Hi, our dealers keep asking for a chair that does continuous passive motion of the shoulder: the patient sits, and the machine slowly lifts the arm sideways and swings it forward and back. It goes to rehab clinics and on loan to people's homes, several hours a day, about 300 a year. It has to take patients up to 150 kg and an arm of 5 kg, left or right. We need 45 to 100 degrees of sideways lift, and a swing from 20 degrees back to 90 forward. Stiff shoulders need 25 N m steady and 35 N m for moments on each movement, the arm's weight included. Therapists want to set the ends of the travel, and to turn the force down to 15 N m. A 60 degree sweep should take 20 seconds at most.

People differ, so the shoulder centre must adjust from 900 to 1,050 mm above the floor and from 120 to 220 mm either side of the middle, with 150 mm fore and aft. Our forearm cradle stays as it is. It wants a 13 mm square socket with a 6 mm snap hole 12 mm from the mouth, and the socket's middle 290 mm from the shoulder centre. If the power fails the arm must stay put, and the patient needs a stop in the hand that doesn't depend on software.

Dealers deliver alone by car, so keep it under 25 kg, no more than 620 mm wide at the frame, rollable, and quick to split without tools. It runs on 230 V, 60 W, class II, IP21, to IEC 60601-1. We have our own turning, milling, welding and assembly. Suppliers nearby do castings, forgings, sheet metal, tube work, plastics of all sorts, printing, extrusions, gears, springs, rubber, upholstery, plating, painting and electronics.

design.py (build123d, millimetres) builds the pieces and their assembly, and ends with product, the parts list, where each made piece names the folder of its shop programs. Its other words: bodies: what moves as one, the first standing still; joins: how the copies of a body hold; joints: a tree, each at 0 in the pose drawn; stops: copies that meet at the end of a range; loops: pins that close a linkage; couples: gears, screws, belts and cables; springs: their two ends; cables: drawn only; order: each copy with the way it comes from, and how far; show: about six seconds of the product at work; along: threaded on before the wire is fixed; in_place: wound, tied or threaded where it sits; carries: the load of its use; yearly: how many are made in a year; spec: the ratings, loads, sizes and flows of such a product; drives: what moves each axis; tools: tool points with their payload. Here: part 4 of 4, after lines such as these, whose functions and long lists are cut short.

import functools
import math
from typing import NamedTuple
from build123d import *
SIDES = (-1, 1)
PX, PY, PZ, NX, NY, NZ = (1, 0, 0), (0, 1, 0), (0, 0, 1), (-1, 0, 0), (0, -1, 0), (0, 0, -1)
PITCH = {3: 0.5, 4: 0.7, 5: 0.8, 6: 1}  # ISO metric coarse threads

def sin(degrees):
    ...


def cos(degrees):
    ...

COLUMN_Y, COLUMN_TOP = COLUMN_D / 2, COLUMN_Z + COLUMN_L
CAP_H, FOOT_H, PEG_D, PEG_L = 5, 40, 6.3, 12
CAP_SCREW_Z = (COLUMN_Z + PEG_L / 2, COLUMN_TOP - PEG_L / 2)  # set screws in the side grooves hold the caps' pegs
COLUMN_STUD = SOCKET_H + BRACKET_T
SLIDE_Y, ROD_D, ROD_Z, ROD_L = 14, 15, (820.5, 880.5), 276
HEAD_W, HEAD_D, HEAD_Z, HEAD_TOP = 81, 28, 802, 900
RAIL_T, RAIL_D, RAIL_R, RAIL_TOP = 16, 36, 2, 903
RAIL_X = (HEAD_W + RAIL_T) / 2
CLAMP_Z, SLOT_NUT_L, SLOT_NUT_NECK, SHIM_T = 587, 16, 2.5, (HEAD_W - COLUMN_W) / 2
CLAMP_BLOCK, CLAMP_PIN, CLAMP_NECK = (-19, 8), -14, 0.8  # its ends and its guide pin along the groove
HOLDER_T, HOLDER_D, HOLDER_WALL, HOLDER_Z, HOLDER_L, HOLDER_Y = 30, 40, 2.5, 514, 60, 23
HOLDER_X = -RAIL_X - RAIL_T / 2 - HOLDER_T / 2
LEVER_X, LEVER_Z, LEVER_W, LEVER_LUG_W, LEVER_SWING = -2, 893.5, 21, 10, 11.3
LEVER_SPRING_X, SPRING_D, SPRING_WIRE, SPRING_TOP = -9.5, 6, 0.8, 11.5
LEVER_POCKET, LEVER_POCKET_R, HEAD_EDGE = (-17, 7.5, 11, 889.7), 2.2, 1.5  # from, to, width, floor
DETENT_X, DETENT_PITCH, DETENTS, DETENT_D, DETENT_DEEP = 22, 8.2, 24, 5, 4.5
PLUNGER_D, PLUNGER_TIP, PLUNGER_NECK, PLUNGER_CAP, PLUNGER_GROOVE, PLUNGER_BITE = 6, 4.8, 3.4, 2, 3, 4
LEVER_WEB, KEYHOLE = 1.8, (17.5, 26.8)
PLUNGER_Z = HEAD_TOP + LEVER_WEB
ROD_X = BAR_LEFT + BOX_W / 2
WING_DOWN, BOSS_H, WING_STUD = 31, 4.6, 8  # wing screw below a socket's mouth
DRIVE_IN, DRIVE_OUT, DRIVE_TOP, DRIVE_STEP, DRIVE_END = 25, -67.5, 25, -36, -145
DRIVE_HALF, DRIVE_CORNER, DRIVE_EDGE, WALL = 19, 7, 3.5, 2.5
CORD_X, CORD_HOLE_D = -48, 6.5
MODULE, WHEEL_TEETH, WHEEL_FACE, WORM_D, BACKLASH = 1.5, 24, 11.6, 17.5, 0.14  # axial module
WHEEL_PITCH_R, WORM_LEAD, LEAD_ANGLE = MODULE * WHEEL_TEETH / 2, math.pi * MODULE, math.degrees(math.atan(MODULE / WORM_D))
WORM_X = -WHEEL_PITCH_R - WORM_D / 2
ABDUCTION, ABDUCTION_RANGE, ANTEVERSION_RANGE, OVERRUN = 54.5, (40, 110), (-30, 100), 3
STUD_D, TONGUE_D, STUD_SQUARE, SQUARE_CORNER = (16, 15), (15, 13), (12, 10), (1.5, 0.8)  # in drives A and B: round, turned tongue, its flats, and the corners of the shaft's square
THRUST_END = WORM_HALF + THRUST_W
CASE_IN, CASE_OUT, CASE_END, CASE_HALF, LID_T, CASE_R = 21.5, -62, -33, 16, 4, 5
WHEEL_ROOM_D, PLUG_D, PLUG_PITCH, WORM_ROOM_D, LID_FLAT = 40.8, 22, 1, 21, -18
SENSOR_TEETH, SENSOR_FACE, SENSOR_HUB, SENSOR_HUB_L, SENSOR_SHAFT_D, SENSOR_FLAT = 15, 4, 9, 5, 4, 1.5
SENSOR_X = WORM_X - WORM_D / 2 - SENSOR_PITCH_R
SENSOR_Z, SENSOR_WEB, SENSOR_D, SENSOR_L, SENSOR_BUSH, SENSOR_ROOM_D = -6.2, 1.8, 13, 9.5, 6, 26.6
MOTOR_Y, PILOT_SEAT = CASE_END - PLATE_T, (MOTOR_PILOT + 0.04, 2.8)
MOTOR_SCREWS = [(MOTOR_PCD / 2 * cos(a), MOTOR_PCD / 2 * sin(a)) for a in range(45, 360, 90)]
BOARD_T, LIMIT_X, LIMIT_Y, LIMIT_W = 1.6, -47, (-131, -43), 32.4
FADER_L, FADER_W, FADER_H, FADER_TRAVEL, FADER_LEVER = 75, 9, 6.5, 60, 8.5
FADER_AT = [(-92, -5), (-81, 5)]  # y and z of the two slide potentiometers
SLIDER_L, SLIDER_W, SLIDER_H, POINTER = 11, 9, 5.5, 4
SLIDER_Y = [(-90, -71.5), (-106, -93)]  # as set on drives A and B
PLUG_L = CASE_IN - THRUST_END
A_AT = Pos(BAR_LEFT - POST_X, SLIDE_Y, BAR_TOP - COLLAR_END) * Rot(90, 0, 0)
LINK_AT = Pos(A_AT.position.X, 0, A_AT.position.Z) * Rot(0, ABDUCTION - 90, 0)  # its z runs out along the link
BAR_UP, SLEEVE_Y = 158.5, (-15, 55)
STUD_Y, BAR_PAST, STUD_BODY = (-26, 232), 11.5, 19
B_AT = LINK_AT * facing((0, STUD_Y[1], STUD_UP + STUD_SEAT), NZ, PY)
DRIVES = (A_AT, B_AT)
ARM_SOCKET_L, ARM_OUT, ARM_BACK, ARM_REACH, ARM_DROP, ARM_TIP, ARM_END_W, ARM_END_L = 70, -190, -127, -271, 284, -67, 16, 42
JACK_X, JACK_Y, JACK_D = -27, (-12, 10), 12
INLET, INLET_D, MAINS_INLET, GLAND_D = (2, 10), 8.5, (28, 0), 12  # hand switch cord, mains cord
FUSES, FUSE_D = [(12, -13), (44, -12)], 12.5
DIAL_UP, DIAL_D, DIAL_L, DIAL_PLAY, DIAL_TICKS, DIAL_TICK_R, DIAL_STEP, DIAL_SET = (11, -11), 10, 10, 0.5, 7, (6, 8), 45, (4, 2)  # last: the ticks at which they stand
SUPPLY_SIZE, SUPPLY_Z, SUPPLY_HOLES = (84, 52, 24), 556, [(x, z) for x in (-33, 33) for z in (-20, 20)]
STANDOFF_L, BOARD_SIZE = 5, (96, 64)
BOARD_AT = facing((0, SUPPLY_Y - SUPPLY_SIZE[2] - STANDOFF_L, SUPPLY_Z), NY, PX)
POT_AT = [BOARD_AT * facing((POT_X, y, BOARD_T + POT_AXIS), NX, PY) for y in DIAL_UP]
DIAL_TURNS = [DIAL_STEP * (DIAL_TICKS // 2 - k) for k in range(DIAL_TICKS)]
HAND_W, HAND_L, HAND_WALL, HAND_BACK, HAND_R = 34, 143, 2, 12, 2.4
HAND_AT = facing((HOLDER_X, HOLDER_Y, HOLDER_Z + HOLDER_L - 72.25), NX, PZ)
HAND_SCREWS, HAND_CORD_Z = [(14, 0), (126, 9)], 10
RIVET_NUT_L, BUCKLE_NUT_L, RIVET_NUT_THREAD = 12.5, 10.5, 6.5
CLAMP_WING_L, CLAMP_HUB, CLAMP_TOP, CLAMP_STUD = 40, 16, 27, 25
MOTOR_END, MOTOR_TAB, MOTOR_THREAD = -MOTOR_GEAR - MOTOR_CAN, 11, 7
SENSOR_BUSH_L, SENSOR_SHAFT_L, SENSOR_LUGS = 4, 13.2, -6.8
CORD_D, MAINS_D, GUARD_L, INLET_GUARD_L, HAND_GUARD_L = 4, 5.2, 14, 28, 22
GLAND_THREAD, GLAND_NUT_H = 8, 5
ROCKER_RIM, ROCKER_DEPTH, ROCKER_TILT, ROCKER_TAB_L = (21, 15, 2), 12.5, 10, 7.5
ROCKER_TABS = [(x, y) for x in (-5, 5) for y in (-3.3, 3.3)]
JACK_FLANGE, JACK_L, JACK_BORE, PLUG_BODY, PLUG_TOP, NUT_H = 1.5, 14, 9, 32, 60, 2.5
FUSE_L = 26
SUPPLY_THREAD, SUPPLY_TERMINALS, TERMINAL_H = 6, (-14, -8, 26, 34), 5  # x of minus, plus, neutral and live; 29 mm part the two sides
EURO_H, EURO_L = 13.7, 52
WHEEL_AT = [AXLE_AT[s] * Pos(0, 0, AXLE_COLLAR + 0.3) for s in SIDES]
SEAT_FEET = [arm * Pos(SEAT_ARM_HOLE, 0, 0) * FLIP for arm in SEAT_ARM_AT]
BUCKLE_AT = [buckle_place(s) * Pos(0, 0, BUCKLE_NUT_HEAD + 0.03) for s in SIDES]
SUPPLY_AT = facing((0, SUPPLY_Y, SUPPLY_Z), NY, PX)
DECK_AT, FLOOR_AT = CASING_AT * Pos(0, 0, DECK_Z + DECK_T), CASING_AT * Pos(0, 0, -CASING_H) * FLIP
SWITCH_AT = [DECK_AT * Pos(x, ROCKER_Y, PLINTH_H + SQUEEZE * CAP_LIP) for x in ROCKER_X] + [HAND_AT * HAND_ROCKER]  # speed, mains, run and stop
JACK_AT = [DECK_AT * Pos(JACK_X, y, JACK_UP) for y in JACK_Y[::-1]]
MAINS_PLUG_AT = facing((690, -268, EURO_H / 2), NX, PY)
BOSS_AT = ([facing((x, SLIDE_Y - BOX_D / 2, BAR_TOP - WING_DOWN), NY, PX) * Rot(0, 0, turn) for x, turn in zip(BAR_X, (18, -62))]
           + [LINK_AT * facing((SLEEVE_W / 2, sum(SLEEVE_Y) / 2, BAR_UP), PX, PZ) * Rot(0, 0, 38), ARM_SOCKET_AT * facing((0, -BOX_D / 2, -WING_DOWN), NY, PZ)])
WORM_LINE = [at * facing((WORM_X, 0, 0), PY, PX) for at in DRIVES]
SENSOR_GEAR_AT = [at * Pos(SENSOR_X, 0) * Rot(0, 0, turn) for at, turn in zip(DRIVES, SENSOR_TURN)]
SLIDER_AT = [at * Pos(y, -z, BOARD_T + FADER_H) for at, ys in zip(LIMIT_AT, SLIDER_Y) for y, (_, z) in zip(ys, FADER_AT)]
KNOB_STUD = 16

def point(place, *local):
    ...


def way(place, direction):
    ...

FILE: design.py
def coil(guide, r=4.2):
    """Four points a turn round a smooth line; each of the guide's points ends in the turns to the next."""
    spots, points, side = [Vector(p[:3]) for p in guide], [], Vector(PY)
    for k, (*_, turns) in enumerate(guide[:-1]):
        before, a, b, after = (spots[max(0, min(len(spots) - 1, k + n))] for n in (-1, 0, 1, 2))
        for step in range(4 * turns):
            t = step / (4 * turns)
            here, ahead = (a + (b - before) * (u / 2) + (before * 2 - a * 5 + b * 4 - after) * (u * u / 2) + (a * 3 - before - b * 3 + after) * (u ** 3 / 2) for u in (t, t + 0.01))
            along = (ahead - here).normalized()
            side = (side - along * side.dot(along)).normalized()
            points.append(tuple(here + (side * cos(90 * step) + along.cross(side) * sin(90 * step)) * r))
    return points


def cable(d, finish, *runs):
    """Each run: a body, and the points that it carries."""
    spots = [(body, Vector(p)) for body, points in runs for p in points]
    steps = [(b - a).normalized() for (_, a), (_, b) in zip(spots, spots[1:])]
    ways = [(a + b).normalized() for a, b in zip(steps[:1] + steps, steps + steps[-1:])]
    return {"d": d, "finish": finish, "through": [[body, [round(v, 2) for v in p], [round(v, 3) for v in w]] for (body, p), w in zip(spots, ways)]}


def on(place, *points):
    return [point(place, *p) for p in points]


HOUSINGS = ("cross slide", "arm")
PARTS_X = LIMIT_X - BOARD_T  # the limit board's side with the parts
LIMIT_PLUGS = {"cord": (-112, 12.4), "motor": (-122, -12.6), "sensor": (-54, -12.6)}  # y and z in the drive
LIMIT_PLUG_X, CORD_END = PARTS_X - 6.5, DRIVE_END + WALL + 3.5
# The control board's plugs all stand along its upper edge and open upward, where a finger reaches them with the deck lifted
BOARD_PLUGS, PLUG_ROW = {"drive B": -37, "drive A": -17.5, "supply": -3.8, "speed": 4, "hand switch": 13}, 25.7
SUPPLY_ROW, SUPPLY_PITCH = 22.8, 2.5  # the supply alone has a JST XH plug, too thick for the JST PH headers of the other leads
PLUG_H, LOOP_OUT = BOARD_T + 2.5, 15.3  # the leads' slack hangs in front of the board
BIGHT_R, BIGHT_DOWN = 11, 14  # the drive leads' loops end in round bights, below the board's middle
DRIVE_CORDS = [on(at, (CORD_X, CORD_END, 0), (CORD_X, DRIVE_END, 0), (CORD_X, DRIVE_END - GUARD_L - 1, 0)) for at in DRIVES]
PLUG_CORDS = [on(at, (-12, 0, PLUG_TOP + 14), (-3.5, 0, PLUG_TOP + 10.5), (0, 0, PLUG_TOP + 2), (0, 0, PLUG_TOP - 6), (0, 0, PLUG_BODY + JACK_FLANGE + 0.5)) for at in JACK_AT]
COIL_A = coil([(-124, 14, 797, 5), (-120, 10, 768, 5), (-114, 4, 737, 5), (-96, -4, 714, 4), (-76, -12, 697, 3), (-60, -20, 693, 0)])
COIL_B = coil([(-313, 175, 995, 6), (-286, 150, 927, 7), (-253, 122, 857, 10), (-208, 88, 780, 10), (-161, 52, 725, 9), (-113, 18, 690, 7), (-79, -8, 672, 3),
               (-67, -20, 660, 3), (-66, -36, 650, 4), (-65, -45, 672, 0)])
COIL_HAND = coil([(-15, -12, 682, 1), (13, -13, 666, 1), (41, -14, 650, 1), (64, -14, 636, 2), (74, -14, 607, 4), (75, -15, 551, 8), (77, -18, 435, 7), (78, -22, 356, 7), (74, -25, 300, 6),
                  (49, -29, 273, 6), (21, -33, 299, 9), (13, -38, 362, 8), (9, -42, 420, 3), (3, -43, 448, 0)])
HAND_CORD_END = (HAND_L - 20, 0, 6)
CORES, SLEEVED_D = (("blue plastic", 0), ("brown plastic", 1)), 3


def drive_leads(at, body):
    (cord_y, cord_z), (motor_y, motor_z), (sensor_y, sensor_z) = LIMIT_PLUGS.values()
    top, gap, tab_y, lug_z = LIMIT_PLUG_X, (CASE_OUT + DRIVE_OUT + WALL) / 2, MOTOR_Y + MOTOR_END - 3, SENSOR_Z + SENSOR_LUGS
    to_motor = [[(-38, tab_y - 0.5, -MOTOR_TAB), (WORM_X - 1.5, tab_y, -MOTOR_TAB)], [(-39, tab_y - 0.5, -6), (-35, tab_y - 0.5, 3), (-32, tab_y - 0.3, 9), (WORM_X - 1.5, tab_y, MOTOR_TAB)]]
    leads = [cable(1.2, colour, (body, on(at, (top, motor_y + 1 - 2 * k, motor_z), (top - 3, motor_y - 2 - 2 * k, motor_z + k), (top + 2, -131, motor_z + 1 + 2 * k), (PARTS_X - 2, -135, motor_z + 1 + 2 * k),
                                          (LIMIT_X + 1, tab_y + 1, motor_z + 1.5 + 2 * k), *to_motor[k]))) for k, colour in enumerate(("red plastic", "black plastic"))]
    cores = on(at, (CORD_X, CORD_END, 0), (CORD_X - 2, -135, 2.5), (-52.5, -131, 8), (-56, -125, cord_z - 0.5), (top - 5, cord_y - 6, cord_z), (top - 4, cord_y - 1.5, cord_z), (top, cord_y, cord_z))
    sensor = on(at, (top, sensor_y, sensor_z), (gap + 3, sensor_y + 2, sensor_z), (gap, sensor_y + 9, sensor_z), (gap, -20, lug_z), (gap, -5, lug_z), (gap + 2, -0.8, lug_z), (SENSOR_X - SENSOR_D / 2 - 2, 0, lug_z))
    return leads + [cable(3, "grey plastic", (body, cores)), cable(2.2, "grey plastic", (body, sensor))]


def board_lead(name, x=0, loop=0, bight=0):
    """Up from a plug on the control board; a loop hangs down in front of it, and rises again so far aside. A thick lead turns in a bight of that radius."""
    u, edge = BOARD_PLUGS[name] + x, BOARD_SIZE[1] / 2
    turn = [(u + loop - math.copysign(bight, loop) * (1 + cos(a)), -BIGHT_DOWN - bight * sin(a), LOOP_OUT) for a in range(-30, 181, 30)] if bight else [(u + loop / 2, 2, LOOP_OUT)]
    slack = [(u, edge + 9, 10), (u, edge + 5, LOOP_OUT - 1), (u, edge - 4, LOOP_OUT), (u, 8, LOOP_OUT), *turn, (u + loop, 8, LOOP_OUT), (u + loop, edge + 6, LOOP_OUT)]
    return on(BOARD_AT, (u, edge, PLUG_H), (u, edge + 6, PLUG_H + 0.5), *slack * bool(loop))


def box_leads():
    """The mains cores run in insulating sleeves, along the corner by the column, 12 from all that carries 24 V."""
    tab, terminal = -ROCKER_DEPTH - ROCKER_TAB_L, SUPPLY_SIZE[1] / 2 + TERMINAL_H
    supply = [on(SUPPLY_AT, (x, terminal + 7, SUPPLY_SIZE[2] / 2), (x, terminal, SUPPLY_SIZE[2] / 2)) for x in SUPPLY_TERMINALS]
    leads = [cable(3, "grey plastic", ("frame", board_lead(name, loop=loop, bight=BIGHT_R) + on(at, (0, -5, -JACK_L - 9), (0, 0, -JACK_L - 5), (0, 0, -JACK_L))))
             for name, loop, at in zip(("drive A", "drive B"), (-7, 7), JACK_AT)]
    for colour, k in CORES:
        (x, y), pole, side, back = FUSES[k], ROCKER_TABS[k][1], SUPPLY_SIZE[0] / 2 + 7, 6 * k - 18
        leads += [cable(SLEEVED_D, colour, ("frame", on(FLOOR_AT, (MAINS_INLET[0] + SIDES[k], 0, -GLAND_THREAD), (MAINS_INLET[0] + 2.5 * SIDES[k], -1, -13), ((MAINS_INLET[0] + x) / 2, y + 10, -16), (x, y + 6, -16)))),
                  cable(SLEEVED_D, colour, ("frame", on(FLOOR_AT, (x, y, -FUSE_L), (x + 2, y - 1 + k, -FUSE_L - 5), (side - 3, back, -FUSE_L - 8), (side, back, -FUSE_L - 18), (side, back, -100),
                                                        (side, back + 4, -120), (side - 3, -pole - 2, -121)) + on(SWITCH_AT[1], (13, pole, tab - 2), (8, pole, tab - 4), (5, pole, tab)))),
                  cable(SLEEVED_D, colour, ("frame", on(SWITCH_AT[1], (-5, pole, tab), (-5 + k, pole + 3, tab - 7 + 3 * k), (-6 + 4 * k, 13, tab - 4 + 3 * k), (-5 + 4 * k, 15, tab + 10), (-1.5 + 8 * k, 11.5, tab + 8)) + supply[2 + k])),
                  cable(1.6, ("black plastic", "red plastic")[k], ("frame", board_lead("supply", SIDES[k] * SUPPLY_PITCH / 2) + supply[k])),
                  cable(1.2, "white plastic", ("frame", board_lead("speed", 2 * k - 1, 6 * k - 10) + on(SWITCH_AT[0], (*ROCKER_TABS[2 * k], tab - 4), (*ROCKER_TABS[2 * k], tab))))]
    return leads


# ================================================================ product
def copies(name, count, first=1):
    return [f"{name}-{k}" for k in range(first, first + count)]


UNLIKE = {"Output shaft": (["Abduction shaft-1"], ["Output shaft-1"]), "Knob side cover": (["Abduction cover-1"], ["Knob side cover-1"]),
          "Limit slider": (["Limit slider-1", "Upper slider-1"], ["Limit slider-2", "Upper slider-2"])}


def own(name, drive, each=1):
    """The copies of a piece, or of those that take its place, in drive A (0) or B (1)."""
    return UNLIKE[name][drive] if name in UNLIKE else copies(name, each, 1 + drive * each)


def made(name, material, finish, folder=None, *threads):
    return {name: {"folder": folder or name.lower().replace(" ", "_"), "material": material, "finish": finish, **({"threads": list(threads)} if threads else {})}}


def thread(d, start, end, male=False, pitch=None):
    return {"male": male, "d": d, "pitch": pitch or PITCH[d], "from": list(start), "to": list(end)}


def unit(name, sold_as, material, finish, grams, *threads):
    return {name: {"bought": sold_as, "material": material, "finish": finish, "grams": grams, **({"threads": list(threads)} if threads else {})}}


def put(names, direction, travel, **more):
    return {"put": [names] if isinstance(names, str) else names, "from": list(direction), "travel": travel, **more}


def group(name, first, *steps):
    return {"group": name, "steps": [{"put": [first] if isinstance(first, str) else first}, *steps]}


def up(place):
    return way(place, PZ)


def down(place):
    return way(place, NZ)


def hinge(name, parent, place, span=None, moves=None, axis=PZ, **more):
    return {"name": name, "type": "hinge", "on": parent, "moves": moves or name, "at": point(place, 0, 0, 0), "axis": way(place, axis), **({"range": list(span)} if span else {}), **more}


def slide(name, parent, place, span, moves=None, axis=PZ, **more):
    return {**hinge(name, parent, place, span, moves, axis, **more), "type": "slide"}


S235, S355, ALU, CRMO, STAINLESS = "mild steel S235", "structural steel S355", "aluminium 6061-T6", "alloy steel 42CrMo4", "stainless steel 303"
WHITE, BLACK, SATIN, BLUE, CREAM = "#ecebe4 paint", "black paint", "nickel", "#141c6b plastic", "#efe6c4 plastic"
WHEEL = "solid wheel 100 x 32, bore 12, plain bearing, grey rubber, 70 kg"
MOTOR = "planetary gear motor 36 mm, 24 V, 16 rpm, 3 N m, 369:1, 0.6 A"
THRUST = "miniature thrust ball bearing F8-16M, 8 x 16 x 5"
SENSOR = "contactless Hall angle sensor 13 mm, 5 V, 360 degrees, two independent outputs"
NEEDLES = "drawn cup needle bearing HK2010, 20 x 26 x 10"
FADER = "slide potentiometer, 60 mm travel, 10k linear, metal lever"
POT = "rotary potentiometer 9 mm, 10k linear, 5 %, 270 degrees, right-angle, D shaft 6"
SWITCH = "rocker switch 21 x 15, 2-pole, 250 V 6 A, snap-in"
BUCKLE = "strap clamp buckle 50 mm with screw lug"
PANEL_NUT = ("panel nut M12 x 1", "brass", "nickel", 1.2, thread(JACK_D, (0, 0, 0), (0, 0, NUT_H), pitch=1))
PANEL_THREAD = thread(JACK_D, (0, 0, 0), (0, 0, -10), True, 1)

# Set screws and the screws of axles, rods, bar and drives go in with medium thread locker
STANDARD = {"ISO7380 M6x12": ["Axle screw"], "ISO7380 M6x25": ["Seat screw"], "ISO7380 M3x5": ["Board screw"], "ISO7380 M3x6": ["Lug screw"], "ISO7380 M3x16": ["Plate screw"], "INSERT M3x4": ["Lug insert"],
            "ISO4762 M6x20": ["Bracket screw"], "ISO4762 M6x16": ["Bar screw"], "ISO7089 M6": ["Bracket washer"], "ISO4762 M4x35": ["Box screw"],
            "ISO10642 M3x6": ["Link side screw", "Knob side screw"], "ISO10642 M3x10": ["Lid screw", "Holder screw"], "ISO10642 M3x14": ["Motor screw"], "ISO10642 M3x16": ["Supply screw"],
            "ISO10642 M4x16": ["Glider screw"], "ISO10642 M5x16": ["Rod screw"], "ISO10642 M6x30": ["Head screw"], "ISO4026 M3x5": ["Plug screw"],
            "TAPPING 2.9x9.5": ["Leg screw", "Hand switch screw"], "ISO7380 M4x12": ["Buckle screw"], "ISO2338 4x16": ["Clamp pin"], "ISO4026 M6x6": ["Foot cap screw"], "ISO4026 M6x8": ["Stop screw"]}
PIECES = [
    *[made(name, S355, WHITE) for name in ("Outer cross tube", "Middle cross tube", "Front cross tube", "Spine", "Column socket", "Axle", "Seat arm", "Frame tongue", "Bracket", "Bracket sleeve")],
    made("Left loop", S355, WHITE), made("Right loop", S355, WHITE), made("Seat", "HDPE", "#d9d7d2 plastic"),
    made("Column", "aluminium 6063-T6", "aluminium"), made("Groove strip", "PVC", "#1048b8 plastic"), *[made(name, "acetal (POM)", "black plastic") for name in ("Glider", "Long glider")],
    made("Clamp block", "brass C360", "brass"),
    *[made(name, "PA12", "black plastic") for name in ("Top cap", "Foot cap", "Rail cap", "Lever")],
    *[made(name, ALU, "aluminium") for name in ("Left rail", "Right rail", "Head", "Mounting plate", "Case lid", "Motor plate")],
    made("Gear case", "aluminium 7075-T6", "aluminium", None, thread(PLUG_D, (WORM_X, CASE_IN, 0), (WORM_X, THRUST_END, 0), pitch=PLUG_PITCH)),
    made("Holder", "aluminium 6063-T6", "#3a3434 paint"), made("Lever spring", "spring steel", "steel"), made("Grip", "ABS", "white plastic"),
    *[made(name, CRMO, "chrome") for name in ("Lower rod", "Upper rod")], *[made(name, STAINLESS, "stainless steel") for name in ("Rod washer", "Detent pin")],
    *[made(name, S355, BLACK) for name in ("Socket bar", "Left handle", "Right handle")], made("Socket boss", S235, BLACK, "screw_boss"), made("Sleeve boss", S235, SATIN),
    made("Arm end", S235, SATIN), *[made(name, S355, SATIN) for name in ("Link tube", "Link sleeve", "Bar", "Arm socket", "Arm tube", "Right arm tube", "Socket spigot", "End spigot")],
    *[made(name, CRMO, SATIN) for name in ("Link stud", "Bar stud", "Post")], made("Knob sleeve", "acetal (POM)", "black plastic"),
    *[made(name, "case-hardening steel 16MnCr5", "steel") for name in ("Abduction shaft", "Output shaft")], made("Coupling", CRMO, "steel"), made("Sensor gear", "brass C360", "brass"),
    made("Worm plug", "brass C360", "brass", None, thread(PLUG_D, (0, 0, 0), (0, 0, PLUG_L), True, PLUG_PITCH)),
    *[made(name, "ABS", BLUE) for name in ("Link side cover", "Abduction cover", "Knob side cover")], *[made(name, "PA12", CREAM) for name in ("Limit slider", "Upper slider")],
    made("Casing", "ABS V0", CREAM), made("Casing top", "ABS V0", "#e2dabc plastic"),
    made("Hand switch front", "PA12", "white plastic"), made("Hand switch back", "PA12", "white plastic"), made("Control board", "FR4", "green plastic"), made("Limit board", "FR4", "green plastic"),
    *[{name: {"bought": size, **({} if size.startswith(("INSERT", "ISO2338", "ISO4026")) else {"finish": "zinc steel"})}} for size, names in STANDARD.items() for name in names],
    unit("Wheel centre", WHEEL, "PA6", "grey plastic", 70), unit("Wheel tread", WHEEL, "rubber", "#9a9ca0 plastic", 125),
    unit("Axle washer", "large washer M6, ISO 7093", "mild steel", "zinc steel", 3), unit("Clamp shim", "shim ring 6 x 18 x 0.5", "stainless steel 304", "stainless steel", 1),
    unit("Seat washer", "support washer 14 x 24 x 1.5", "mild steel", "zinc steel", 3.5), unit("Lever pin", "spring pin 4 x 24, ISO 8752", "spring steel", "blackened steel", 1.5),
    unit("Post pin", "spring pin 4 x 26, ISO 8752", "spring steel", "blackened steel", 1.6), unit("Stop pin", "hardened dowel pin 4 m6 x 24, steel, ISO 8734", "bearing steel", "steel", 2.4),
    unit("Bearing outer ring", NEEDLES, "bearing steel", "steel", 6), unit("Bearing inner ring", NEEDLES, "bearing steel", "steel", 6),
    unit("Wheel washer", "hardened shim ring 20 x 32 x 0.5", "spring steel", "steel", 1.9), unit("Seat foam", "two-part casting resin for rigid polyurethane foam, 100 kg/m3", "polyurethane resin", CREAM, 470),
    unit("Floor glide", "saddle glide with snap peg for 28 mm tube", "HDPE", "black plastic", 8), unit("Tube plug", "ribbed end plug for tube 16 x 4", "LDPE", "black plastic", 2),
    unit("Rivet nut", "steel rivet nut M6 x 16.5 for a 3.5 wall, as set", "mild steel", "zinc steel", 4.7, thread(6, (0, 0, RIVET_NUT_THREAD - RIVET_NUT_L), (0, 0, -RIVET_NUT_L))),
    unit("Buckle nut", "steel rivet nut M4 x 13.5 for a 3.5 wall, as set", "mild steel", "zinc steel", 1.6, thread(4, (0, 0, RIVET_NUT_THREAD - BUCKLE_NUT_L), (0, 0, -BUCKLE_NUT_L))),
    unit("Buckle base", BUCKLE, "mild steel", WHITE, 18), unit("Buckle flap", BUCKLE, "mild steel", WHITE, 14), unit("Buckle loop", BUCKLE, "mild steel", "nickel", 8),
    unit("Slot nut", "T-slot nut, slot 8, M6, slide-in", "mild steel", "zinc steel", 8, thread(6, (0, 0, SLOT_NUT_NECK), (0, 0, -5))),
    unit("Column knob", "star knob 32 with M6 x 45 stud", "PA6", "black plastic", 9), unit("Column knob stud", "star knob 32 with M6 x 45 stud", "mild steel", "zinc steel", 13, thread(6, (0, 0, 0), (0, 0, -COLUMN_STUD), True)),
    unit("Drive knob", "flat star knob 40 with M5 x 16 stud", "PA6", "black plastic", 11), unit("Drive knob stud", "flat star knob 40 with M5 x 16 stud", "mild steel", "zinc steel", 3.6, thread(5, (0, 0, 0), (0, 0, -KNOB_STUD), True)),
    unit("Height wing", "wing knob 40 with M6 x 25 stud", "PA6", "black plastic", 7),
    unit("Height wing stud", "wing knob 40 with M6 x 25 stud", "mild steel", "zinc steel", 11, thread(6, (0, 0, 0), (0, 0, -CLAMP_STUD), True)),
    unit("Wing", "wing knob 32 with M6 x 8 cone-point stud", "PA6", "black plastic", 4), unit("Red wing", "wing knob 32 with M6 x 8 cone-point stud", "PA6", "#e8304a plastic", 4),
    unit("Wing stud", "wing knob 32 with M6 x 8 cone-point stud", "mild steel", "zinc steel", 4.5, thread(6, (0, 0, 0), (0, 0, -WING_STUD), True)),
    unit("Rod bush", "wrapped composite bush 15 x 17 x 12", "mild steel", "zinc steel", 4.6), unit("Worm bush", "sintered bronze bush 8 x 10 x 6", "sintered bronze", "bronze", 1.2),
    unit("Worm", "worm shaft of a matched set, module 1.5, one start, case-hardened to 58 HRC, flanks and journals ground", "case-hardening steel 16MnCr5", "steel", 48),
    unit("Worm wheel", "hobbed worm wheel of a matched set, module 1.5, 24 teeth, bronze CuAl10Ni", "bronze", "bronze", 51),
    unit("Thrust bearing", THRUST, "bearing steel", "steel", 2.6), unit("Thrust bearing race", THRUST, "bearing steel", "steel", 1.4),
    unit("Gear motor", MOTOR, "steel", "zinc steel", 400, *[thread(3, (x, y, 0), (x, y, -MOTOR_THREAD)) for x, y in MOTOR_SCREWS]), unit("Motor shaft", MOTOR, "steel C45", "steel", 9),
    unit("Angle sensor", SENSOR, "PBT", "blue plastic", 4, thread(SENSOR_BUSH, (0, 0, 0), (0, 0, SENSOR_BUSH_L), True, 0.75)), unit("Angle sensor shaft", SENSOR, "stainless steel 303", "steel", 1.2),
    unit("Sensor nut", "panel nut M6 x 0.75", "brass", "nickel", 0.5, thread(SENSOR_BUSH, (0, 0, 0), (0, 0, 2), pitch=0.75)),
    unit("Slide potentiometer", FADER, "zinc steel", "zinc steel", 7), unit("Slide potentiometer lever", FADER, "zinc steel", "zinc steel", 0.7),
    unit("Power supply", "encapsulated medical power supply, class II, 230 V to 24 V 2.5 A, 60 W", "PBT", "black plastic", 190,
         *[thread(3, (x, y, z), (x, y, z + s * SUPPLY_THREAD)) for x, y in SUPPLY_HOLES for s, z in ((1, 0), (-1, SUPPLY_SIZE[2]))]),
    unit("Standoff", "male-female hexagon standoff M3 x 5 + 6", "brass", "brass", 1.1, thread(3, (0, 0, 0), (0, 0, -SUPPLY_THREAD), True), thread(3, (0, 0, STANDOFF_L), (0, 0, 1))),
    unit("Switch", SWITCH, "PA66", "black plastic", 3), unit("Rocker", SWITCH, "PA66", "#4a4038 plastic", 0.9), unit("Splash cap", "splash cap with sealing lip for rocker switch 21 x 15, IP65", "silicone", "clear", 1.3),
    unit("Force potentiometer", POT, "PBT", "green plastic", 2.5), unit("Force potentiometer shaft", POT, "PBT", "black plastic", 0.5),
    unit("Force dial", "push-on knob 10 x 10 with coin slot, for D shaft 6", "PA6", "black plastic", 0.7), unit("Socket gasket", "flat gasket 12 x 15 x 1", "rubber EPDM", "black rubber", 0.1),
    unit("Drive socket", "8-pole panel socket 12 mm, 60 V 3 A, potted, IP67", "brass", "nickel", 6, PANEL_THREAD), unit("Socket nut", *PANEL_NUT),
    unit("Drive plug", "8-pole cable plug with bend relief, 60 V 3 A", "PA6", "black plastic", 12),
    unit("Fuse holder", "panel fuse holder with fuse 5 x 20, T 1 A 250 V", "PBT", "black plastic", 6, PANEL_THREAD), unit("Fuse holder nut", "panel nut M12 x 1, nylon", "PA6", "black plastic", 0.3, PANEL_NUT[4]),
    unit("Switch cord guard", "strain relief with bend guard, hole 8.5, cord 4", "TPE", "black rubber", 2),
    unit("Mains cord guard", "nylon cable gland M12 x 1.5 with bend guard, cord 3.5 to 7, holds 100 N", "PA6", "black plastic", 5, thread(GLAND_D, (0, 0, 0), (0, 0, -GLAND_THREAD), True, 1.5)),
    unit("Gland nut", "nylon locknut M12 x 1.5", "PA6", "black plastic", 0.8, thread(GLAND_D, (0, 0, 0), (0, 0, GLAND_NUT_H), pitch=1.5)),
    unit("Drive cord guard", "strain relief grommet, hole 6.5, cord 4", "TPE", "black rubber", 1), unit("Hand switch guard", "strain relief grommet, hole 6.5, cord 4, long", "TPE", "white plastic", 1),
    unit("Mains plug", "moulded CEE 7/16 plug, 250 V 2.5 A, on its 2 x 0.75 mm2 cord", "PVC", "black plastic", 124),
]
HOUSED = {"Gear case": 1, "Case lid": 1, "Lid screw": 4, "Post": 1, "Post pin": 1, "Bearing outer ring": 2, "Thrust bearing race": 2, "Worm bush": 2, "Worm plug": 1, "Plug screw": 1, "Motor plate": 1, "Gear motor": 1,
          "Motor screw": 4, "Plate screw": 3, "Angle sensor": 1, "Sensor nut": 1, "Limit board": 1, "Slide potentiometer": 2, "Link side cover": 1, "Knob side cover": 1, "Link side screw": 2,
          "Knob side screw": 4, "Leg screw": 1, "Drive cord guard": 1}
STOP_PIN_COPIES = (copies("Stop pin", 2), ["Stop pin-3"])
OUTPUT = {"Output shaft": 1, "Worm wheel": 1, "Wheel washer": 2, "Bearing inner ring": 2, "Knob sleeve": 1, "Drive knob": 1, "Drive knob stud": 1}
AXES, LETTERS, SWITCHES = ("abduction", "anteversion"), "AB", ("speed switch", "mains switch", "run switch")


def parts(counts, drive):
    return [copy for name, each in counts.items() for copy in own(name, drive, each)]


def drive_steps(k):
    """The worm is screwed in between its two wheels; the sensor's gear goes on at half scale, with the joint at the middle of its range.
    Before the last cover goes on, the limit board's two trimmers match the ends of the scale to the sensor."""
    at, name = DRIVES[k], f"drive {LETTERS[k]}"
    one = {piece: own(piece, k)[0] for piece in [*HOUSED, *OUTPUT, "Worm", "Coupling", "Motor shaft", "Angle sensor shaft", "Sensor gear"]}
    bush, thrust, race, needles, cup, washer, fader, lever, slider = (own(piece, k, 2) for piece in (
        "Worm bush", "Thrust bearing", "Thrust bearing race", "Bearing inner ring", "Bearing outer ring", "Wheel washer", "Slide potentiometer", "Slide potentiometer lever", "Limit slider"))
    outward, top, leg, link, knob = (way(at, d) for d in (NX, PY, NY, PZ, NZ))
    return [
        group(name + " wheel", one["Output shaft"], put(one["Worm wheel"], link, 28)),
        group(name + " lid", one["Case lid"], put([needles[1], cup[1]], knob, 12)),
        group(name + " plug", one["Worm plug"], put(bush[1], leg, 8)),
        group(name + " motor", [one["Gear motor"], one["Motor shaft"]], put(one["Motor plate"], top, 14), put(own("Motor screw", k, 4), top, 18)),
        group(name + " limits", one["Limit board"], *[put([fader[n], lever[n]], outward, 5) for n in (0, 1)], put(slider, outward, 12)),
        group(name, one["Gear case"], put(one["Post"], leg, 20), put(one["Post pin"], link, 30), put(STOP_PIN_COPIES[k], link, 28), put(bush[0], top, 45), put([needles[0], cup[0]], link, 30),
              put([one["Angle sensor"], one["Angle sensor shaft"]], knob, 25), put(one["Sensor nut"], link, 20), put([thrust[0], race[0]], top, 40), put(one["Sensor gear"], link, 16),
              put(washer[0], link, 20), put(f"@{name} wheel", link, 35), put(washer[1], link, 16), put(one["Worm"], top, 55, lead=round(WORM_LEAD, 4), at=point(WORM_LINE[k], 0, 0, 0)),
              put([thrust[1], race[1]], top, 14), put(f"@{name} plug", top, 9), put(one["Plug screw"], knob, 8), put(one["Coupling"], leg, 14), put(f"@{name} motor", leg, 14), put(own("Plate screw", k, 3), leg, 18),
              put(f"@{name} lid", link, 15), put(own("Lid screw", k, 4), link, 12), put(one["Knob side cover"], knob, 30), put(own("Knob side screw", k, 4), knob, 8),
              put(f"@{name} limits", link, 40), put(one["Drive cord guard"], link, 25), put(one["Link side cover"], link, 30), put(own("Link side screw", k, 2), link, 8), put(one["Leg screw"], knob, 25))]


def drive_joins(k):
    case, post, pin, board = (own(name, k)[0] for name in ("Gear case", "Post", "Post pin", "Limit board"))
    return (pairs("press", (case, post, pin, *STOP_PIN_COPIES[k]), (post, pin), own("Output shaft", k) + own("Worm wheel", k))
            + [[a, b, "press"] for a, b in zip(own("Worm bush", k, 2) + own("Bearing outer ring", k, 2), (case, own("Worm plug", k)[0], case, own("Case lid", k)[0]))]
            + [[fader, board, "solder"] for fader in own("Slide potentiometer", k, 2)]
            + [[a, b, "glue"] for a, b in zip(own("Limit slider", k, 2) + own("Sensor gear", k), own("Slide potentiometer lever", k, 2) + own("Angle sensor shaft", k))])


def limit_spans(k):
    """Each slider runs from the end of its potentiometer to the other slider."""
    low, high = SLIDER_Y[k]
    return [FADER_AT[0][0] - FADER_TRAVEL / 2 - low, high - SLIDER_L - low], [low + SLIDER_L - high, FADER_AT[1][0] + FADER_TRAVEL / 2 - high]


def pairs(kind, *rows):
    """Each row: a copy, and the copies that are joined to it."""
    return [[other, first, kind] for first, *others in rows for other in others]


def wing_knob(k):
    return [f"Wing-{k + 1}" if k < 3 else "Red wing-1", f"Wing stud-{k + 1}"]


HEIGHT_RANGE = (COLUMN_TOP + CAP_H - HEAD_Z, CAP_SCREW_Z[1] - 3 - CLAMP_Z - CLAMP_BLOCK[1])
SIDE_RANGE = (RAIL_X + RAIL_T / 2 - ROD_X - ROD_L, -RAIL_X - RAIL_T / 2 - ROD_X)
DEPTH_RANGE = (SLEEVE_Y[1] + STUD_D[1] / 2 - STUD_Y[1], SLEEVE_Y[0] - STUD_D[1] / 2 - STUD_Y[0])
TOOL = point(B_AT, ARM_TIP + ARM_END_L / 2, ARM_REACH, ARM_DROP)
ALONG_LINK = up(LINK_AT)

product = {
    "name": "Shoulder continuous passive motion chair",
    "yearly": 300,
    "pieces": {name: entry for piece in PIECES for name, entry in piece.items()},
    "bodies": {
        "frame": ["Left loop-1"],
        **{f"{side} wheel": [f"Wheel centre-{k}", f"Wheel tread-{k}"] for k, side in ((1, "left"), (2, "right"))},
        "carriage": ["Left rail-1", "Right rail-1", "Head-1", *copies("Head screw", 4), *copies("Rail cap", 2), *copies("Rod bush", 4), *copies("Glider", 2), *copies("Long glider", 2), *copies("Glider screw", 10),
                     "Clamp block-1", "Clamp pin-1", "Clamp shim-1", "Height wing-1", "Height wing stud-1", "Lever pin-1", "Lever spring-1", "Holder-1", *copies("Holder screw", 2)],
        "hand switch": ["Hand switch front-1", "Hand switch back-1", *copies("Hand switch screw", 2), "Hand switch guard-1", "Switch-3"],
        "lever": ["Lever-1"],
        "detent": ["Detent pin-1"],
        "cross slide": ["Lower rod-1", "Upper rod-1", *copies("Socket bar", 2), *copies("Rod washer", 4), *copies("Rod screw", 4), "Left handle-1", "Right handle-1", "Grip-1", *copies("Socket boss", 2),
                        *wing_knob(0), *wing_knob(1), *parts(HOUSED, 0), *STOP_PIN_COPIES[0]],
        "link": ["Link tube-1", "Link stud-1", "Link sleeve-1", "Tube plug-1", "Sleeve boss-1", *wing_knob(2), *parts(OUTPUT, 0)],
        "bar": ["Bar-1", *copies("Bar stud", 2), *copies("Bar screw", 2), *parts(OUTPUT, 1)],
        "arm": ["Arm socket-1", "Socket spigot-1", "Arm tube-1", "End spigot-1", "Arm end-1", "Sleeve boss-2", *wing_knob(3), *parts(HOUSED, 1), *STOP_PIN_COPIES[1]],
        **{f"worm {c}": parts({"Worm": 1, "Thrust bearing": 2, "Coupling": 1, "Motor shaft": 1}, k) for k, c in enumerate(LETTERS)},
        **{f"sensor {c}": parts({"Angle sensor shaft": 1, "Sensor gear": 1}, k) for k, c in enumerate(LETTERS)},
        **{f"limit {LETTERS[k // 2]}{k % 2 + 1}": [own("Limit slider", k // 2)[k % 2], f"Slide potentiometer lever-{k + 1}"] for k in range(4)},
        **{name: [f"Rocker-{k + 1}"] for k, name in enumerate(SWITCHES)},
        **{f"force {c}": parts({"Force potentiometer shaft": 1, "Force dial": 1}, k) for k, c in enumerate(LETTERS)},
    },
    "joins": [
        *pairs("weld", ("Left loop-1", "Outer cross tube-1", "Front cross tube-1", "Axle-1"), ("Right loop-1", "Outer cross tube-2", "Front cross tube-1", "Axle-2"),
               ("Column socket-1", "Outer cross tube-1", "Middle cross tube-1"), ("Column socket-2", "Outer cross tube-2", "Middle cross tube-1"),
               ("Spine-1", "Middle cross tube-1", "Front cross tube-1", *copies("Seat arm", 4)), ("Middle cross tube-1", "Frame tongue-1"), ("Bracket-1", "Bracket sleeve-1"),
               ("Socket bar-1", "Socket boss-1", "Left handle-1"), ("Socket bar-2", "Socket boss-2", "Right handle-1"), ("Link tube-1", "Link stud-1", "Link sleeve-1"), ("Link sleeve-1", "Sleeve boss-1"),
               ("Socket spigot-1", "Arm tube-1", "Arm socket-1"), ("End spigot-1", "Arm tube-1", "Arm end-1"), ("Arm socket-1", "Sleeve boss-2")),
        *pairs("press", ("Left rail-1", *copies("Rod bush", 2)), ("Right rail-1", "Clamp pin-1", *copies("Rod bush", 2, 3)), ("Head-1", "Lever pin-1"), ("Link tube-1", "Tube plug-1"),
               ("Switch-1", "Splash cap-1"), ("Switch-2", "Splash cap-2")),
        *pairs("press", ("Casing top-1", *copies("Lug insert", 2))),  # knurled, and set with heat
        *pairs("press", ("Drive socket-1", "Drive plug-1"), ("Drive socket-2", "Drive plug-2")),  # they are keyed, latch, and pull out by hand
        *pairs("solder", ("Control board-1", *copies("Force potentiometer", 2))), *pairs("press", *zip(copies("Force potentiometer shaft", 2), copies("Force dial", 2))),
        *pairs("glue", ("Left rail-1", "Rail cap-1"), ("Right rail-1", "Rail cap-2"), ("Left handle-1", "Grip-1")),  # the right half of the handle only slides in
        *pairs("snap", ("Left loop-1", *copies("Floor glide", 2)), ("Right loop-1", *copies("Floor glide", 2, 3)),
               ("Casing top-1", "Switch-1", "Switch-2"), ("Casing-1", "Switch cord guard-1"), ("Hand switch front-1", "Switch-3", "Hand switch guard-1")),
        *pairs("crimp", ("Seat-1", *copies("Rivet nut", 4), *copies("Buckle nut", 2))),
        *drive_joins(0), *drive_joins(1),
    ],
    "joints": [
        # The wing screws of height and depth are drawn tight; they are loosened by half a turn to move these slides
        slide("height", "frame", Pos(0, COLUMN_Y, CLAMP_Z), HEIGHT_RANGE, "carriage", holds_by=["Clamp block-1", "Column-1"]),
        slide("hand switch", "carriage", Pos(HOLDER_X, HOLDER_Y, HOLDER_Z + HOLDER_L / 2), (0, 75), comes_out=True),
        hinge("lever", "carriage", Pos(LEVER_X, SLIDE_Y, LEVER_Z), (0, LEVER_SWING), axis=NY),
        slide("detent", "carriage", Pos(DETENT_X, SLIDE_Y, HEAD_TOP - PLUNGER_GROOVE), None),
        slide("side", "carriage", Pos(0, SLIDE_Y, ROD_Z[1]), SIDE_RANGE, "cross slide", PX, after={"lever": LEVER_SWING}, holds_by=["Detent pin-1", "Upper rod-1"]),
        hinge("abduction", "cross slide", A_AT, [a - ABDUCTION for a in ABDUCTION_RANGE], "link", NZ),
        slide("depth", "link", LINK_AT * Pos(0, sum(SLEEVE_Y) / 2, BAR_UP), DEPTH_RANGE, "bar", PY, holds_by=["Wing stud-3", "Bar-1"]),
        hinge("anteversion", "bar", B_AT, ANTEVERSION_RANGE, "arm"),
        *[hinge(f"worm {c}", HOUSINGS[k], WORM_LINE[k]) for k, c in enumerate(LETTERS)],
        *[hinge(f"sensor {c}", HOUSINGS[k], SENSOR_GEAR_AT[k]) for k, c in enumerate(LETTERS)],
        *[slide(f"limit {c}{n + 1}", HOUSINGS[k], SLIDER_AT[2 * k + n], limit_spans(k)[n], axis=PX, holds_by=[own(name, k, 2)[n] for name in ("Slide potentiometer lever", "Slide potentiometer")])
          for k, c in enumerate(LETTERS) for n in (0, 1)],
        *[hinge(name, "hand switch" if k == 2 else "frame", SWITCH_AT[k] * Pos(0, 0, 1), (0, 2 * ROCKER_TILT), axis=PY, holds_by=[f"Rocker-{k + 1}", f"Switch-{k + 1}"]) for k, name in enumerate(SWITCHES)],
        *[hinge(f"force {c}", "frame", POT_AT[k], [DIAL_TURNS[n] - DIAL_TURNS[DIAL_SET[k]] for n in (-1, 0)], holds_by=own("Force potentiometer shaft", k) + own("Force potentiometer", k)) for k, c in enumerate(LETTERS)],
        *[hinge(f"{side} wheel", "frame", at) for side, at in zip(("left", "right"), WHEEL_AT)],
    ],
    "stops": [{"joint": joint, "at": at, "between": between} for joint, at, between in (
        ("height", HEIGHT_RANGE[0], ["Head-1", "Top cap-1"]), ("height", HEIGHT_RANGE[1], ["Clamp block-1", "Stop screw-2"]), ("lever", LEVER_SWING, ["Lever-1", "Head-1"]),
        ("hand switch", 0, ["Hand switch front-1", "Holder-1"]), ("side", SIDE_RANGE[0], ["Socket bar-2", "Right rail-1"]), ("side", SIDE_RANGE[1], ["Socket bar-1", "Left rail-1"]),
        ("depth", DEPTH_RANGE[0], ["Bar stud-2", "Link sleeve-1"]), ("depth", DEPTH_RANGE[1], ["Bar stud-1", "Link sleeve-1"]),
        *[("abduction", end - ABDUCTION + s * OVERRUN, ["Worm wheel-1", pin]) for s, end, pin in zip(SIDES, ABDUCTION_RANGE, STOP_PIN_COPIES[0][::-1])],
        *[("anteversion", end + s * OVERRUN, ["Worm wheel-2", *STOP_PIN_COPIES[1]]) for s, end in zip(SIDES, ANTEVERSION_RANGE)])],
    # The plunger's cap slides on the lever's web; it has 1.2 of play there before the sprung lever bears on its shoulder
    "loops": [{"type": "slot", "between": ["lever", "detent"], "at": [DETENT_X + PLUNGER_TIP / 2, SLIDE_Y, PLUNGER_Z], "axis": list(PY), "along": list(PX)}],
    "couples": [couple for k, c in enumerate(LETTERS) for couple in (
        {"follows": f"worm {c}", "drive": AXES[k], "ratio": -WHEEL_TEETH, "between": own("Worm", k) + own("Worm wheel", k)},
        {"follows": f"sensor {c}", "drive": f"worm {c}", "ratio": -1 / SENSOR_TEETH, "between": own("Sensor gear", k) + own("Worm", k)})],
    # Through the self-locking 24:1 worm of 39% efficiency the motor's 3 N m give 28 N m, and its momentary 4.3 N m at the highest current limit, 0.86 A, give 40.
    # A dial for each drive sets that limit down to 0.21 A, or 10 N m, to suit the patient. The controller reads dial and motor current.
    # It is to reverse at the sliders and at nine tenths of the dial's limit, for drive A less as the arm comes forward and its lever shortens,
    # and to stop when a sensor's two outputs or the two stop channels differ; its firmware is left out
    "drives": [{"joint": axis, "by": own("Gear motor", k) + own("Motor shaft", k), "rated": 28, "peak": 40, "speed": 4} for k, axis in enumerate(AXES)],
    # The forearm cradle, which carries the payload, plugs into the arm's end and is left off
    "tools": [{"on": "Arm end-1", "at": TOOL, "payload_kg": 5}],
    "springs": [{"copy": "Lever spring-1", "from": ["carriage", [LEVER_X + LEVER_SPRING_X, SLIDE_Y, LEVER_POCKET[3]]], "to": ["lever", [LEVER_X + LEVER_SPRING_X, SLIDE_Y, LEVER_Z + SPRING_TOP]]}],

    # 230 V, 0.3 A, class II: Euro plug, a T 1 A fuse in each core, two-pole mains switch, power supply.
    # 24 V, 2.5 A from the power supply: control board, fuse, a transistor, then one pole of the hand switch, to both bridges. The other pole holds that transistor on, so either cuts both motors without software.
    # The transistor starts softly, under 1 A, after the contacts have closed. The controller reads the rail behind it and behind the contact, finds either one bridged at the next stop, and leaves the bridges asleep.
    # 5 V, 0.1 A from the board's regulator: controller, force dials, and the angle sensor and two sliders of each drive.
    # Motor A and motor B, limited to 0.86 A at most: one DRV8876 each, whose current mirror the controller reads, also while it limits; two of the eight cores of the drive's coiled cord, limit board, motor leads.
    # Angle sensor (two outputs) and two limit sliders of each drive: four analogue inputs, biased so that an open core reads out of range; six cores of the same cord, limit board, sensor lead.
    # Comparators watch the second output against both sliders, and block the bridge in that direction without software; stop pins end the travel 3 degrees past the range.
    # An amplifier on drive B's second output lowers the current limit of motor A, also without software: from 0.86 A at 30 degrees forward evenly to 0.21 A from 90 on.
    # Speed switch: a digital input, on two leads. There are no brakes or fans: the worms lock themselves.
    "cables": [
        cable(CORD_D, "black rubber", ("cross slide", DRIVE_CORDS[0]), ("frame", COIL_A + PLUG_CORDS[0])),
        cable(CORD_D, "black rubber", ("arm", DRIVE_CORDS[1] + [(-323, 182, 1015)]), ("frame", COIL_B + [(-55, -46, 693)] + PLUG_CORDS[1])),
        cable(CORD_D, "black rubber", ("hand switch", on(HAND_AT, HAND_CORD_END, (HAND_L - 8, 0, HAND_CORD_Z), (HAND_L, 0, HAND_CORD_Z), (HAND_L + HAND_GUARD_L + 2, 0, HAND_CORD_Z))),
              ("frame", [(-77, 14, 690), (-62, -5, 706), (-40, -11, 694)] + COIL_HAND + on(FLOOR_AT * Pos(*INLET), (0, 0, INLET_GUARD_L + 4), (0, 0, INLET_GUARD_L - 4), (0, 0, -6)))),
        *[cable(1.2, colour, ("hand switch", on(HAND_AT, HAND_CORD_END, (HAND_L - 30, y * (1 - x / 15), -2), (HAND_L - 36 + x, y * (1 - x / 15), -6)) + on(SWITCH_AT[2], (x, y, -ROCKER_DEPTH - ROCKER_TAB_L))))
          for colour, (x, y) in zip(("red plastic", "yellow plastic", "white plastic", "black plastic"), ROCKER_TABS)],  # each pole on two cores of its own
        cable(3, "grey plastic", ("frame", board_lead("hand switch") + on(BOARD_AT, *[(BOARD_PLUGS["hand switch"], v, w) for v, w in ((41, 10), (37, LOOP_OUT - 1), (28, LOOP_OUT), (0, LOOP_OUT), (-30, LOOP_OUT))])
                                    + on(FLOOR_AT * Pos(*INLET), (2, 5, -22), (0, 1, -13), (0, 0, -6)))),
        cable(MAINS_D, "black rubber", ("frame", on(FLOOR_AT * Pos(*MAINS_INLET), (0, 0, -GLAND_THREAD), (0, 0, INLET_GUARD_L - 6), (0, 0, INLET_GUARD_L + 2))
                                        + [(38, -26, 441), (56, -12, 431), (62, 14, 410), (58, 42, 384), (38, 58, 372), (5, 62, 368), (-38, 66, 358), (-47, 62, 325), (-35, 40, 286), (-14, 0, 256), (18, -38, 230), (64, -61, 195), (109, -88, 164),
                                           (154, -123, 143), (197, -159, 121), (237, -208, 100), (277, -239, 85), (318, -257, 70), (363, -264, 48), (408, -273, 24), (451, -287, 7), (494, -289, 3),
                                           (538, -284, 3), (582, -278, 4)] + on(MAINS_PLUG_AT, (0, 0, EURO_L + 15), (0, 0, EURO_L)))),
        *drive_leads(A_AT, HOUSINGS[0]), *drive_leads(B_AT, HOUSINGS[1]), *box_leads(),
    ],
    "order": [
        {"put": ["Middle cross tube-1"]},
        *[put(f"{name}-{k}", (s, 0, 0), 20) for name in ("Column socket", "Outer cross tube") for k, s in enumerate(SIDES, 1)],
        put("Spine-1", PY, 20), put("Frame tongue-1", NY, 20), put("Front cross tube-1", PY, 20), put("Left loop-1", NX, 30), put("Right loop-1", PX, 30), put(copies("Seat arm", 4), PZ, 30),
        put("Axle-1", PX, 15), put("Axle-2", NX, 15),
        *[step for k, s in enumerate(SIDES, 1) for inward in [(-s, 0, 0)] for step in (
            put([f"Wheel centre-{k}", f"Wheel tread-{k}"], inward, 45), put(f"Axle washer-{k}", inward, 10), put(f"Axle screw-{k}", inward, 15))],
        put(copies("Floor glide", 4), NZ, 12),
        group("seat", "Seat-1", {"put": ["Seat foam-1"], "in_place": "poured"}, *[put(f"{name}-{k}", up(at), 20) for name in ("Rivet nut", "Seat washer") for k, at in enumerate(SEAT_FEET, 1)],
              *[step for k, at in enumerate(BUCKLE_AT, 1) for step in (put(f"Buckle nut-{k}", up(at), 20), put([f"Buckle {part}-{k}" for part in ("base", "loop", "flap")], up(at), 20), put(f"Buckle screw-{k}", up(at), 20))]),
        group("board", "Control board-1", *[put(own("Force potentiometer", k) + own("Force potentiometer shaft", k), NY, 6) for k in (0, 1)]),
        group("electronics", "Power supply-1", put(copies("Standoff", 4), NY, 10), put("@board", NY, 10), put(copies("Board screw", 4), NY, 10)),
        *[group(SWITCHES[k], own("Switch", k) + own("Rocker", k), put(own("Splash cap", k), up(DECK_AT), 15)) for k in (0, 1)],
        group("deck", "Casing top-1", put(copies("Lug insert", 2), PY, 8), *[put(f"@{name}", up(DECK_AT), 30) for name in SWITCHES[:2]], put(copies("Socket gasket", 2), up(DECK_AT), 10),
              put(copies("Drive socket", 2), up(DECK_AT), 25), put(copies("Socket nut", 2), down(DECK_AT), 20)),
        group("control box", "Casing-1", put(copies("Fuse holder", 2), up(FLOOR_AT), 30), put(copies("Fuse holder nut", 2), down(FLOOR_AT), 125), put(["Switch cord guard-1", "Mains cord guard-1"], up(FLOOR_AT), 10),
              put("Gland nut-1", down(FLOOR_AT), 125), put("@electronics", PZ, 100), put("Mounting plate-1", PY, 10), put(copies("Supply screw", 4), PY, 18),
              put(copies("Force dial", 2), NX, 15), put("@deck", PZ, 30), put(copies("Lug screw", 2), PY, 12)),
        group("bracket", "Bracket-1", put("Bracket sleeve-1", NZ, 10)),
        *[group(f"{side} rail", f"{side.title()} rail-1", put(copies("Rod bush", 2, 2 * k + 1), (s, 0, 0), 20), put([f"Glider-{k + 1}", f"Long glider-{k + 1}"], (-s, 0, 0), 10),
                put(own("Glider screw", k, 5), (-s, 0, 0), 20), *more) for k, (s, side, more) in enumerate(zip(SIDES, ("left", "right"), (
                    [put("Holder-1", NX, 10), put(copies("Holder screw", 2), NX, 40)],
                    [put("Clamp pin-1", NX, 12), put("Clamp shim-1", NX, 12), put("Clamp block-1", NX, 12), put(["Height wing-1", "Height wing stud-1"], PX, 30)])))],
        group("lever", "Lever-1", {"put": ["Detent pin-1"], "path": [[0, 0, 0.5], [KEYHOLE[0] + LEVER_X - DETENT_X, 0, 0], [0, 0, -8]]}),
        *[group(f"{side} bar", f"Socket bar-{k}", put(f"Socket boss-{k}", NY, 10), put(f"{side.title()} handle-1", NY, 10)) for k, side in ((1, "left"), (2, "right"))],
        group("column", "Column-1", put(copies("Slot nut", 2, 3), NZ, 85), put(copies("Slot nut", 2), NZ, 40), put("@bracket", PY, 20), put(copies("Bracket washer", 4), PY, 10), put(copies("Bracket screw", 4), PY, 24),
              put("@control box", NY, 20), put(copies("Box screw", 4), PY, 45), put(copies("Groove strip", 2), NZ, 115), put(copies("Groove strip", 2, 3), PZ, 115),
              put("Top cap-1", PZ, 15), put("Stop screw-1", NX, 20), put("Stop screw-2", PX, 20), put("@left rail", NZ, 540), put("@right rail", NZ, 540),
              put("Foot cap-1", NZ, 15), put("Foot cap screw-1", NX, 20), put("Foot cap screw-2", PX, 20),
              put("Head-1", PZ, 110), put(copies("Rail cap", 2), PZ, 10), put(copies("Head screw", 2), NX, 35), put(copies("Head screw", 2, 3), PX, 35), put(["Lower rod-1", "Upper rod-1"], PX, 135),
              put("Lever spring-1", PZ, 20), put("@lever", PZ, 25), put("Lever pin-1", PY, 28), put("@left bar", NX, 20), put("Grip-1", PX, 90), put("@right bar", PX, 105),
              *[put(copies(name, 2, first), side, 20) for first, side in ((1, NX), (3, PX)) for name in ("Rod washer", "Rod screw")]),
        put("@seat", (0, 0.8, 0.6), 100), *[put(f"Seat screw-{k}", up(at), 35) for k, at in enumerate(SEAT_FEET, 1)],
        put("@column", NY, 200), *[put([f"Column knob-{k}", f"Column knob stud-{k}"], NZ, COLUMN_STUD + 5) for k in (1, 2)],
        group("hand switch", "Hand switch front-1", put(["Switch-3", "Rocker-3"], up(SWITCH_AT[2]), 25), put("Hand switch guard-1", PZ, 8), put("Hand switch back-1", PX, 10), put(copies("Hand switch screw", 2), PX, 22)),
        put("@hand switch", PZ, 80),
        *drive_steps(0), put("@drive A", PZ, 45), *[put(wing_knob(k), NY, 12) for k in (0, 1)],
        group("link", "Link tube-1", put("Link stud-1", PY, 10), put("Link sleeve-1", ALONG_LINK, 10), put("Sleeve boss-1", up(BOSS_AT[2]), 10), put("Tube plug-1", down(LINK_AT), 15)),
        put("@link", NY, 50), put("Knob sleeve-1", PY, 12), put(["Drive knob-1", "Drive knob stud-1"], PY, 15),
        group("bar", "Bar-1", put("Bar stud-1", ALONG_LINK, 25), put("Bar screw-1", down(LINK_AT), 20)),
        put("@bar", NY, 265), put("Bar stud-2", ALONG_LINK, 25), put("Bar screw-2", down(LINK_AT), 20), put(wing_knob(2), up(BOSS_AT[2]), 12),
        *drive_steps(1), put("@drive B", ALONG_LINK, 50), put("Knob sleeve-2", ALONG_LINK, 12), put(["Drive knob-2", "Drive knob stud-2"], ALONG_LINK, 15),
        group("arm socket", "Arm socket-1", put("Sleeve boss-2", ALONG_LINK, 10)),  # broached now, while it is open at both ends; the spigot's seam lies 34 from the post
        group("arm", "Arm tube-1", put("Socket spigot-1", way(B_AT, PY), 25), put("@arm socket", way(B_AT, PY), 25), put("End spigot-1", PY, 25), put("Arm end-1", PY, 15)),
        put("@arm", way(B_AT, NY), 45), put(wing_knob(3), ALONG_LINK, 12), put(copies("Drive plug", 2), up(DECK_AT), 20), put("Mains plug-1", PZ, 20),
    ],
    "show": [{"move": {"abduction": 30, "anteversion": 20}, "seconds": 2}, {"move": {"abduction": 50, "anteversion": 70}, "seconds": 1.5},
             {"move": {"abduction": -10, "anteversion": 10}, "seconds": 2}, {"move": {"abduction": 0, "anteversion": 0}, "seconds": 1}],
    "carries": [{"on": ["Seat-1"], "newtons": 1500}],
    "spec": {"grams": 24000, "volts": 230, "watts": 60, "ip": 21},
}
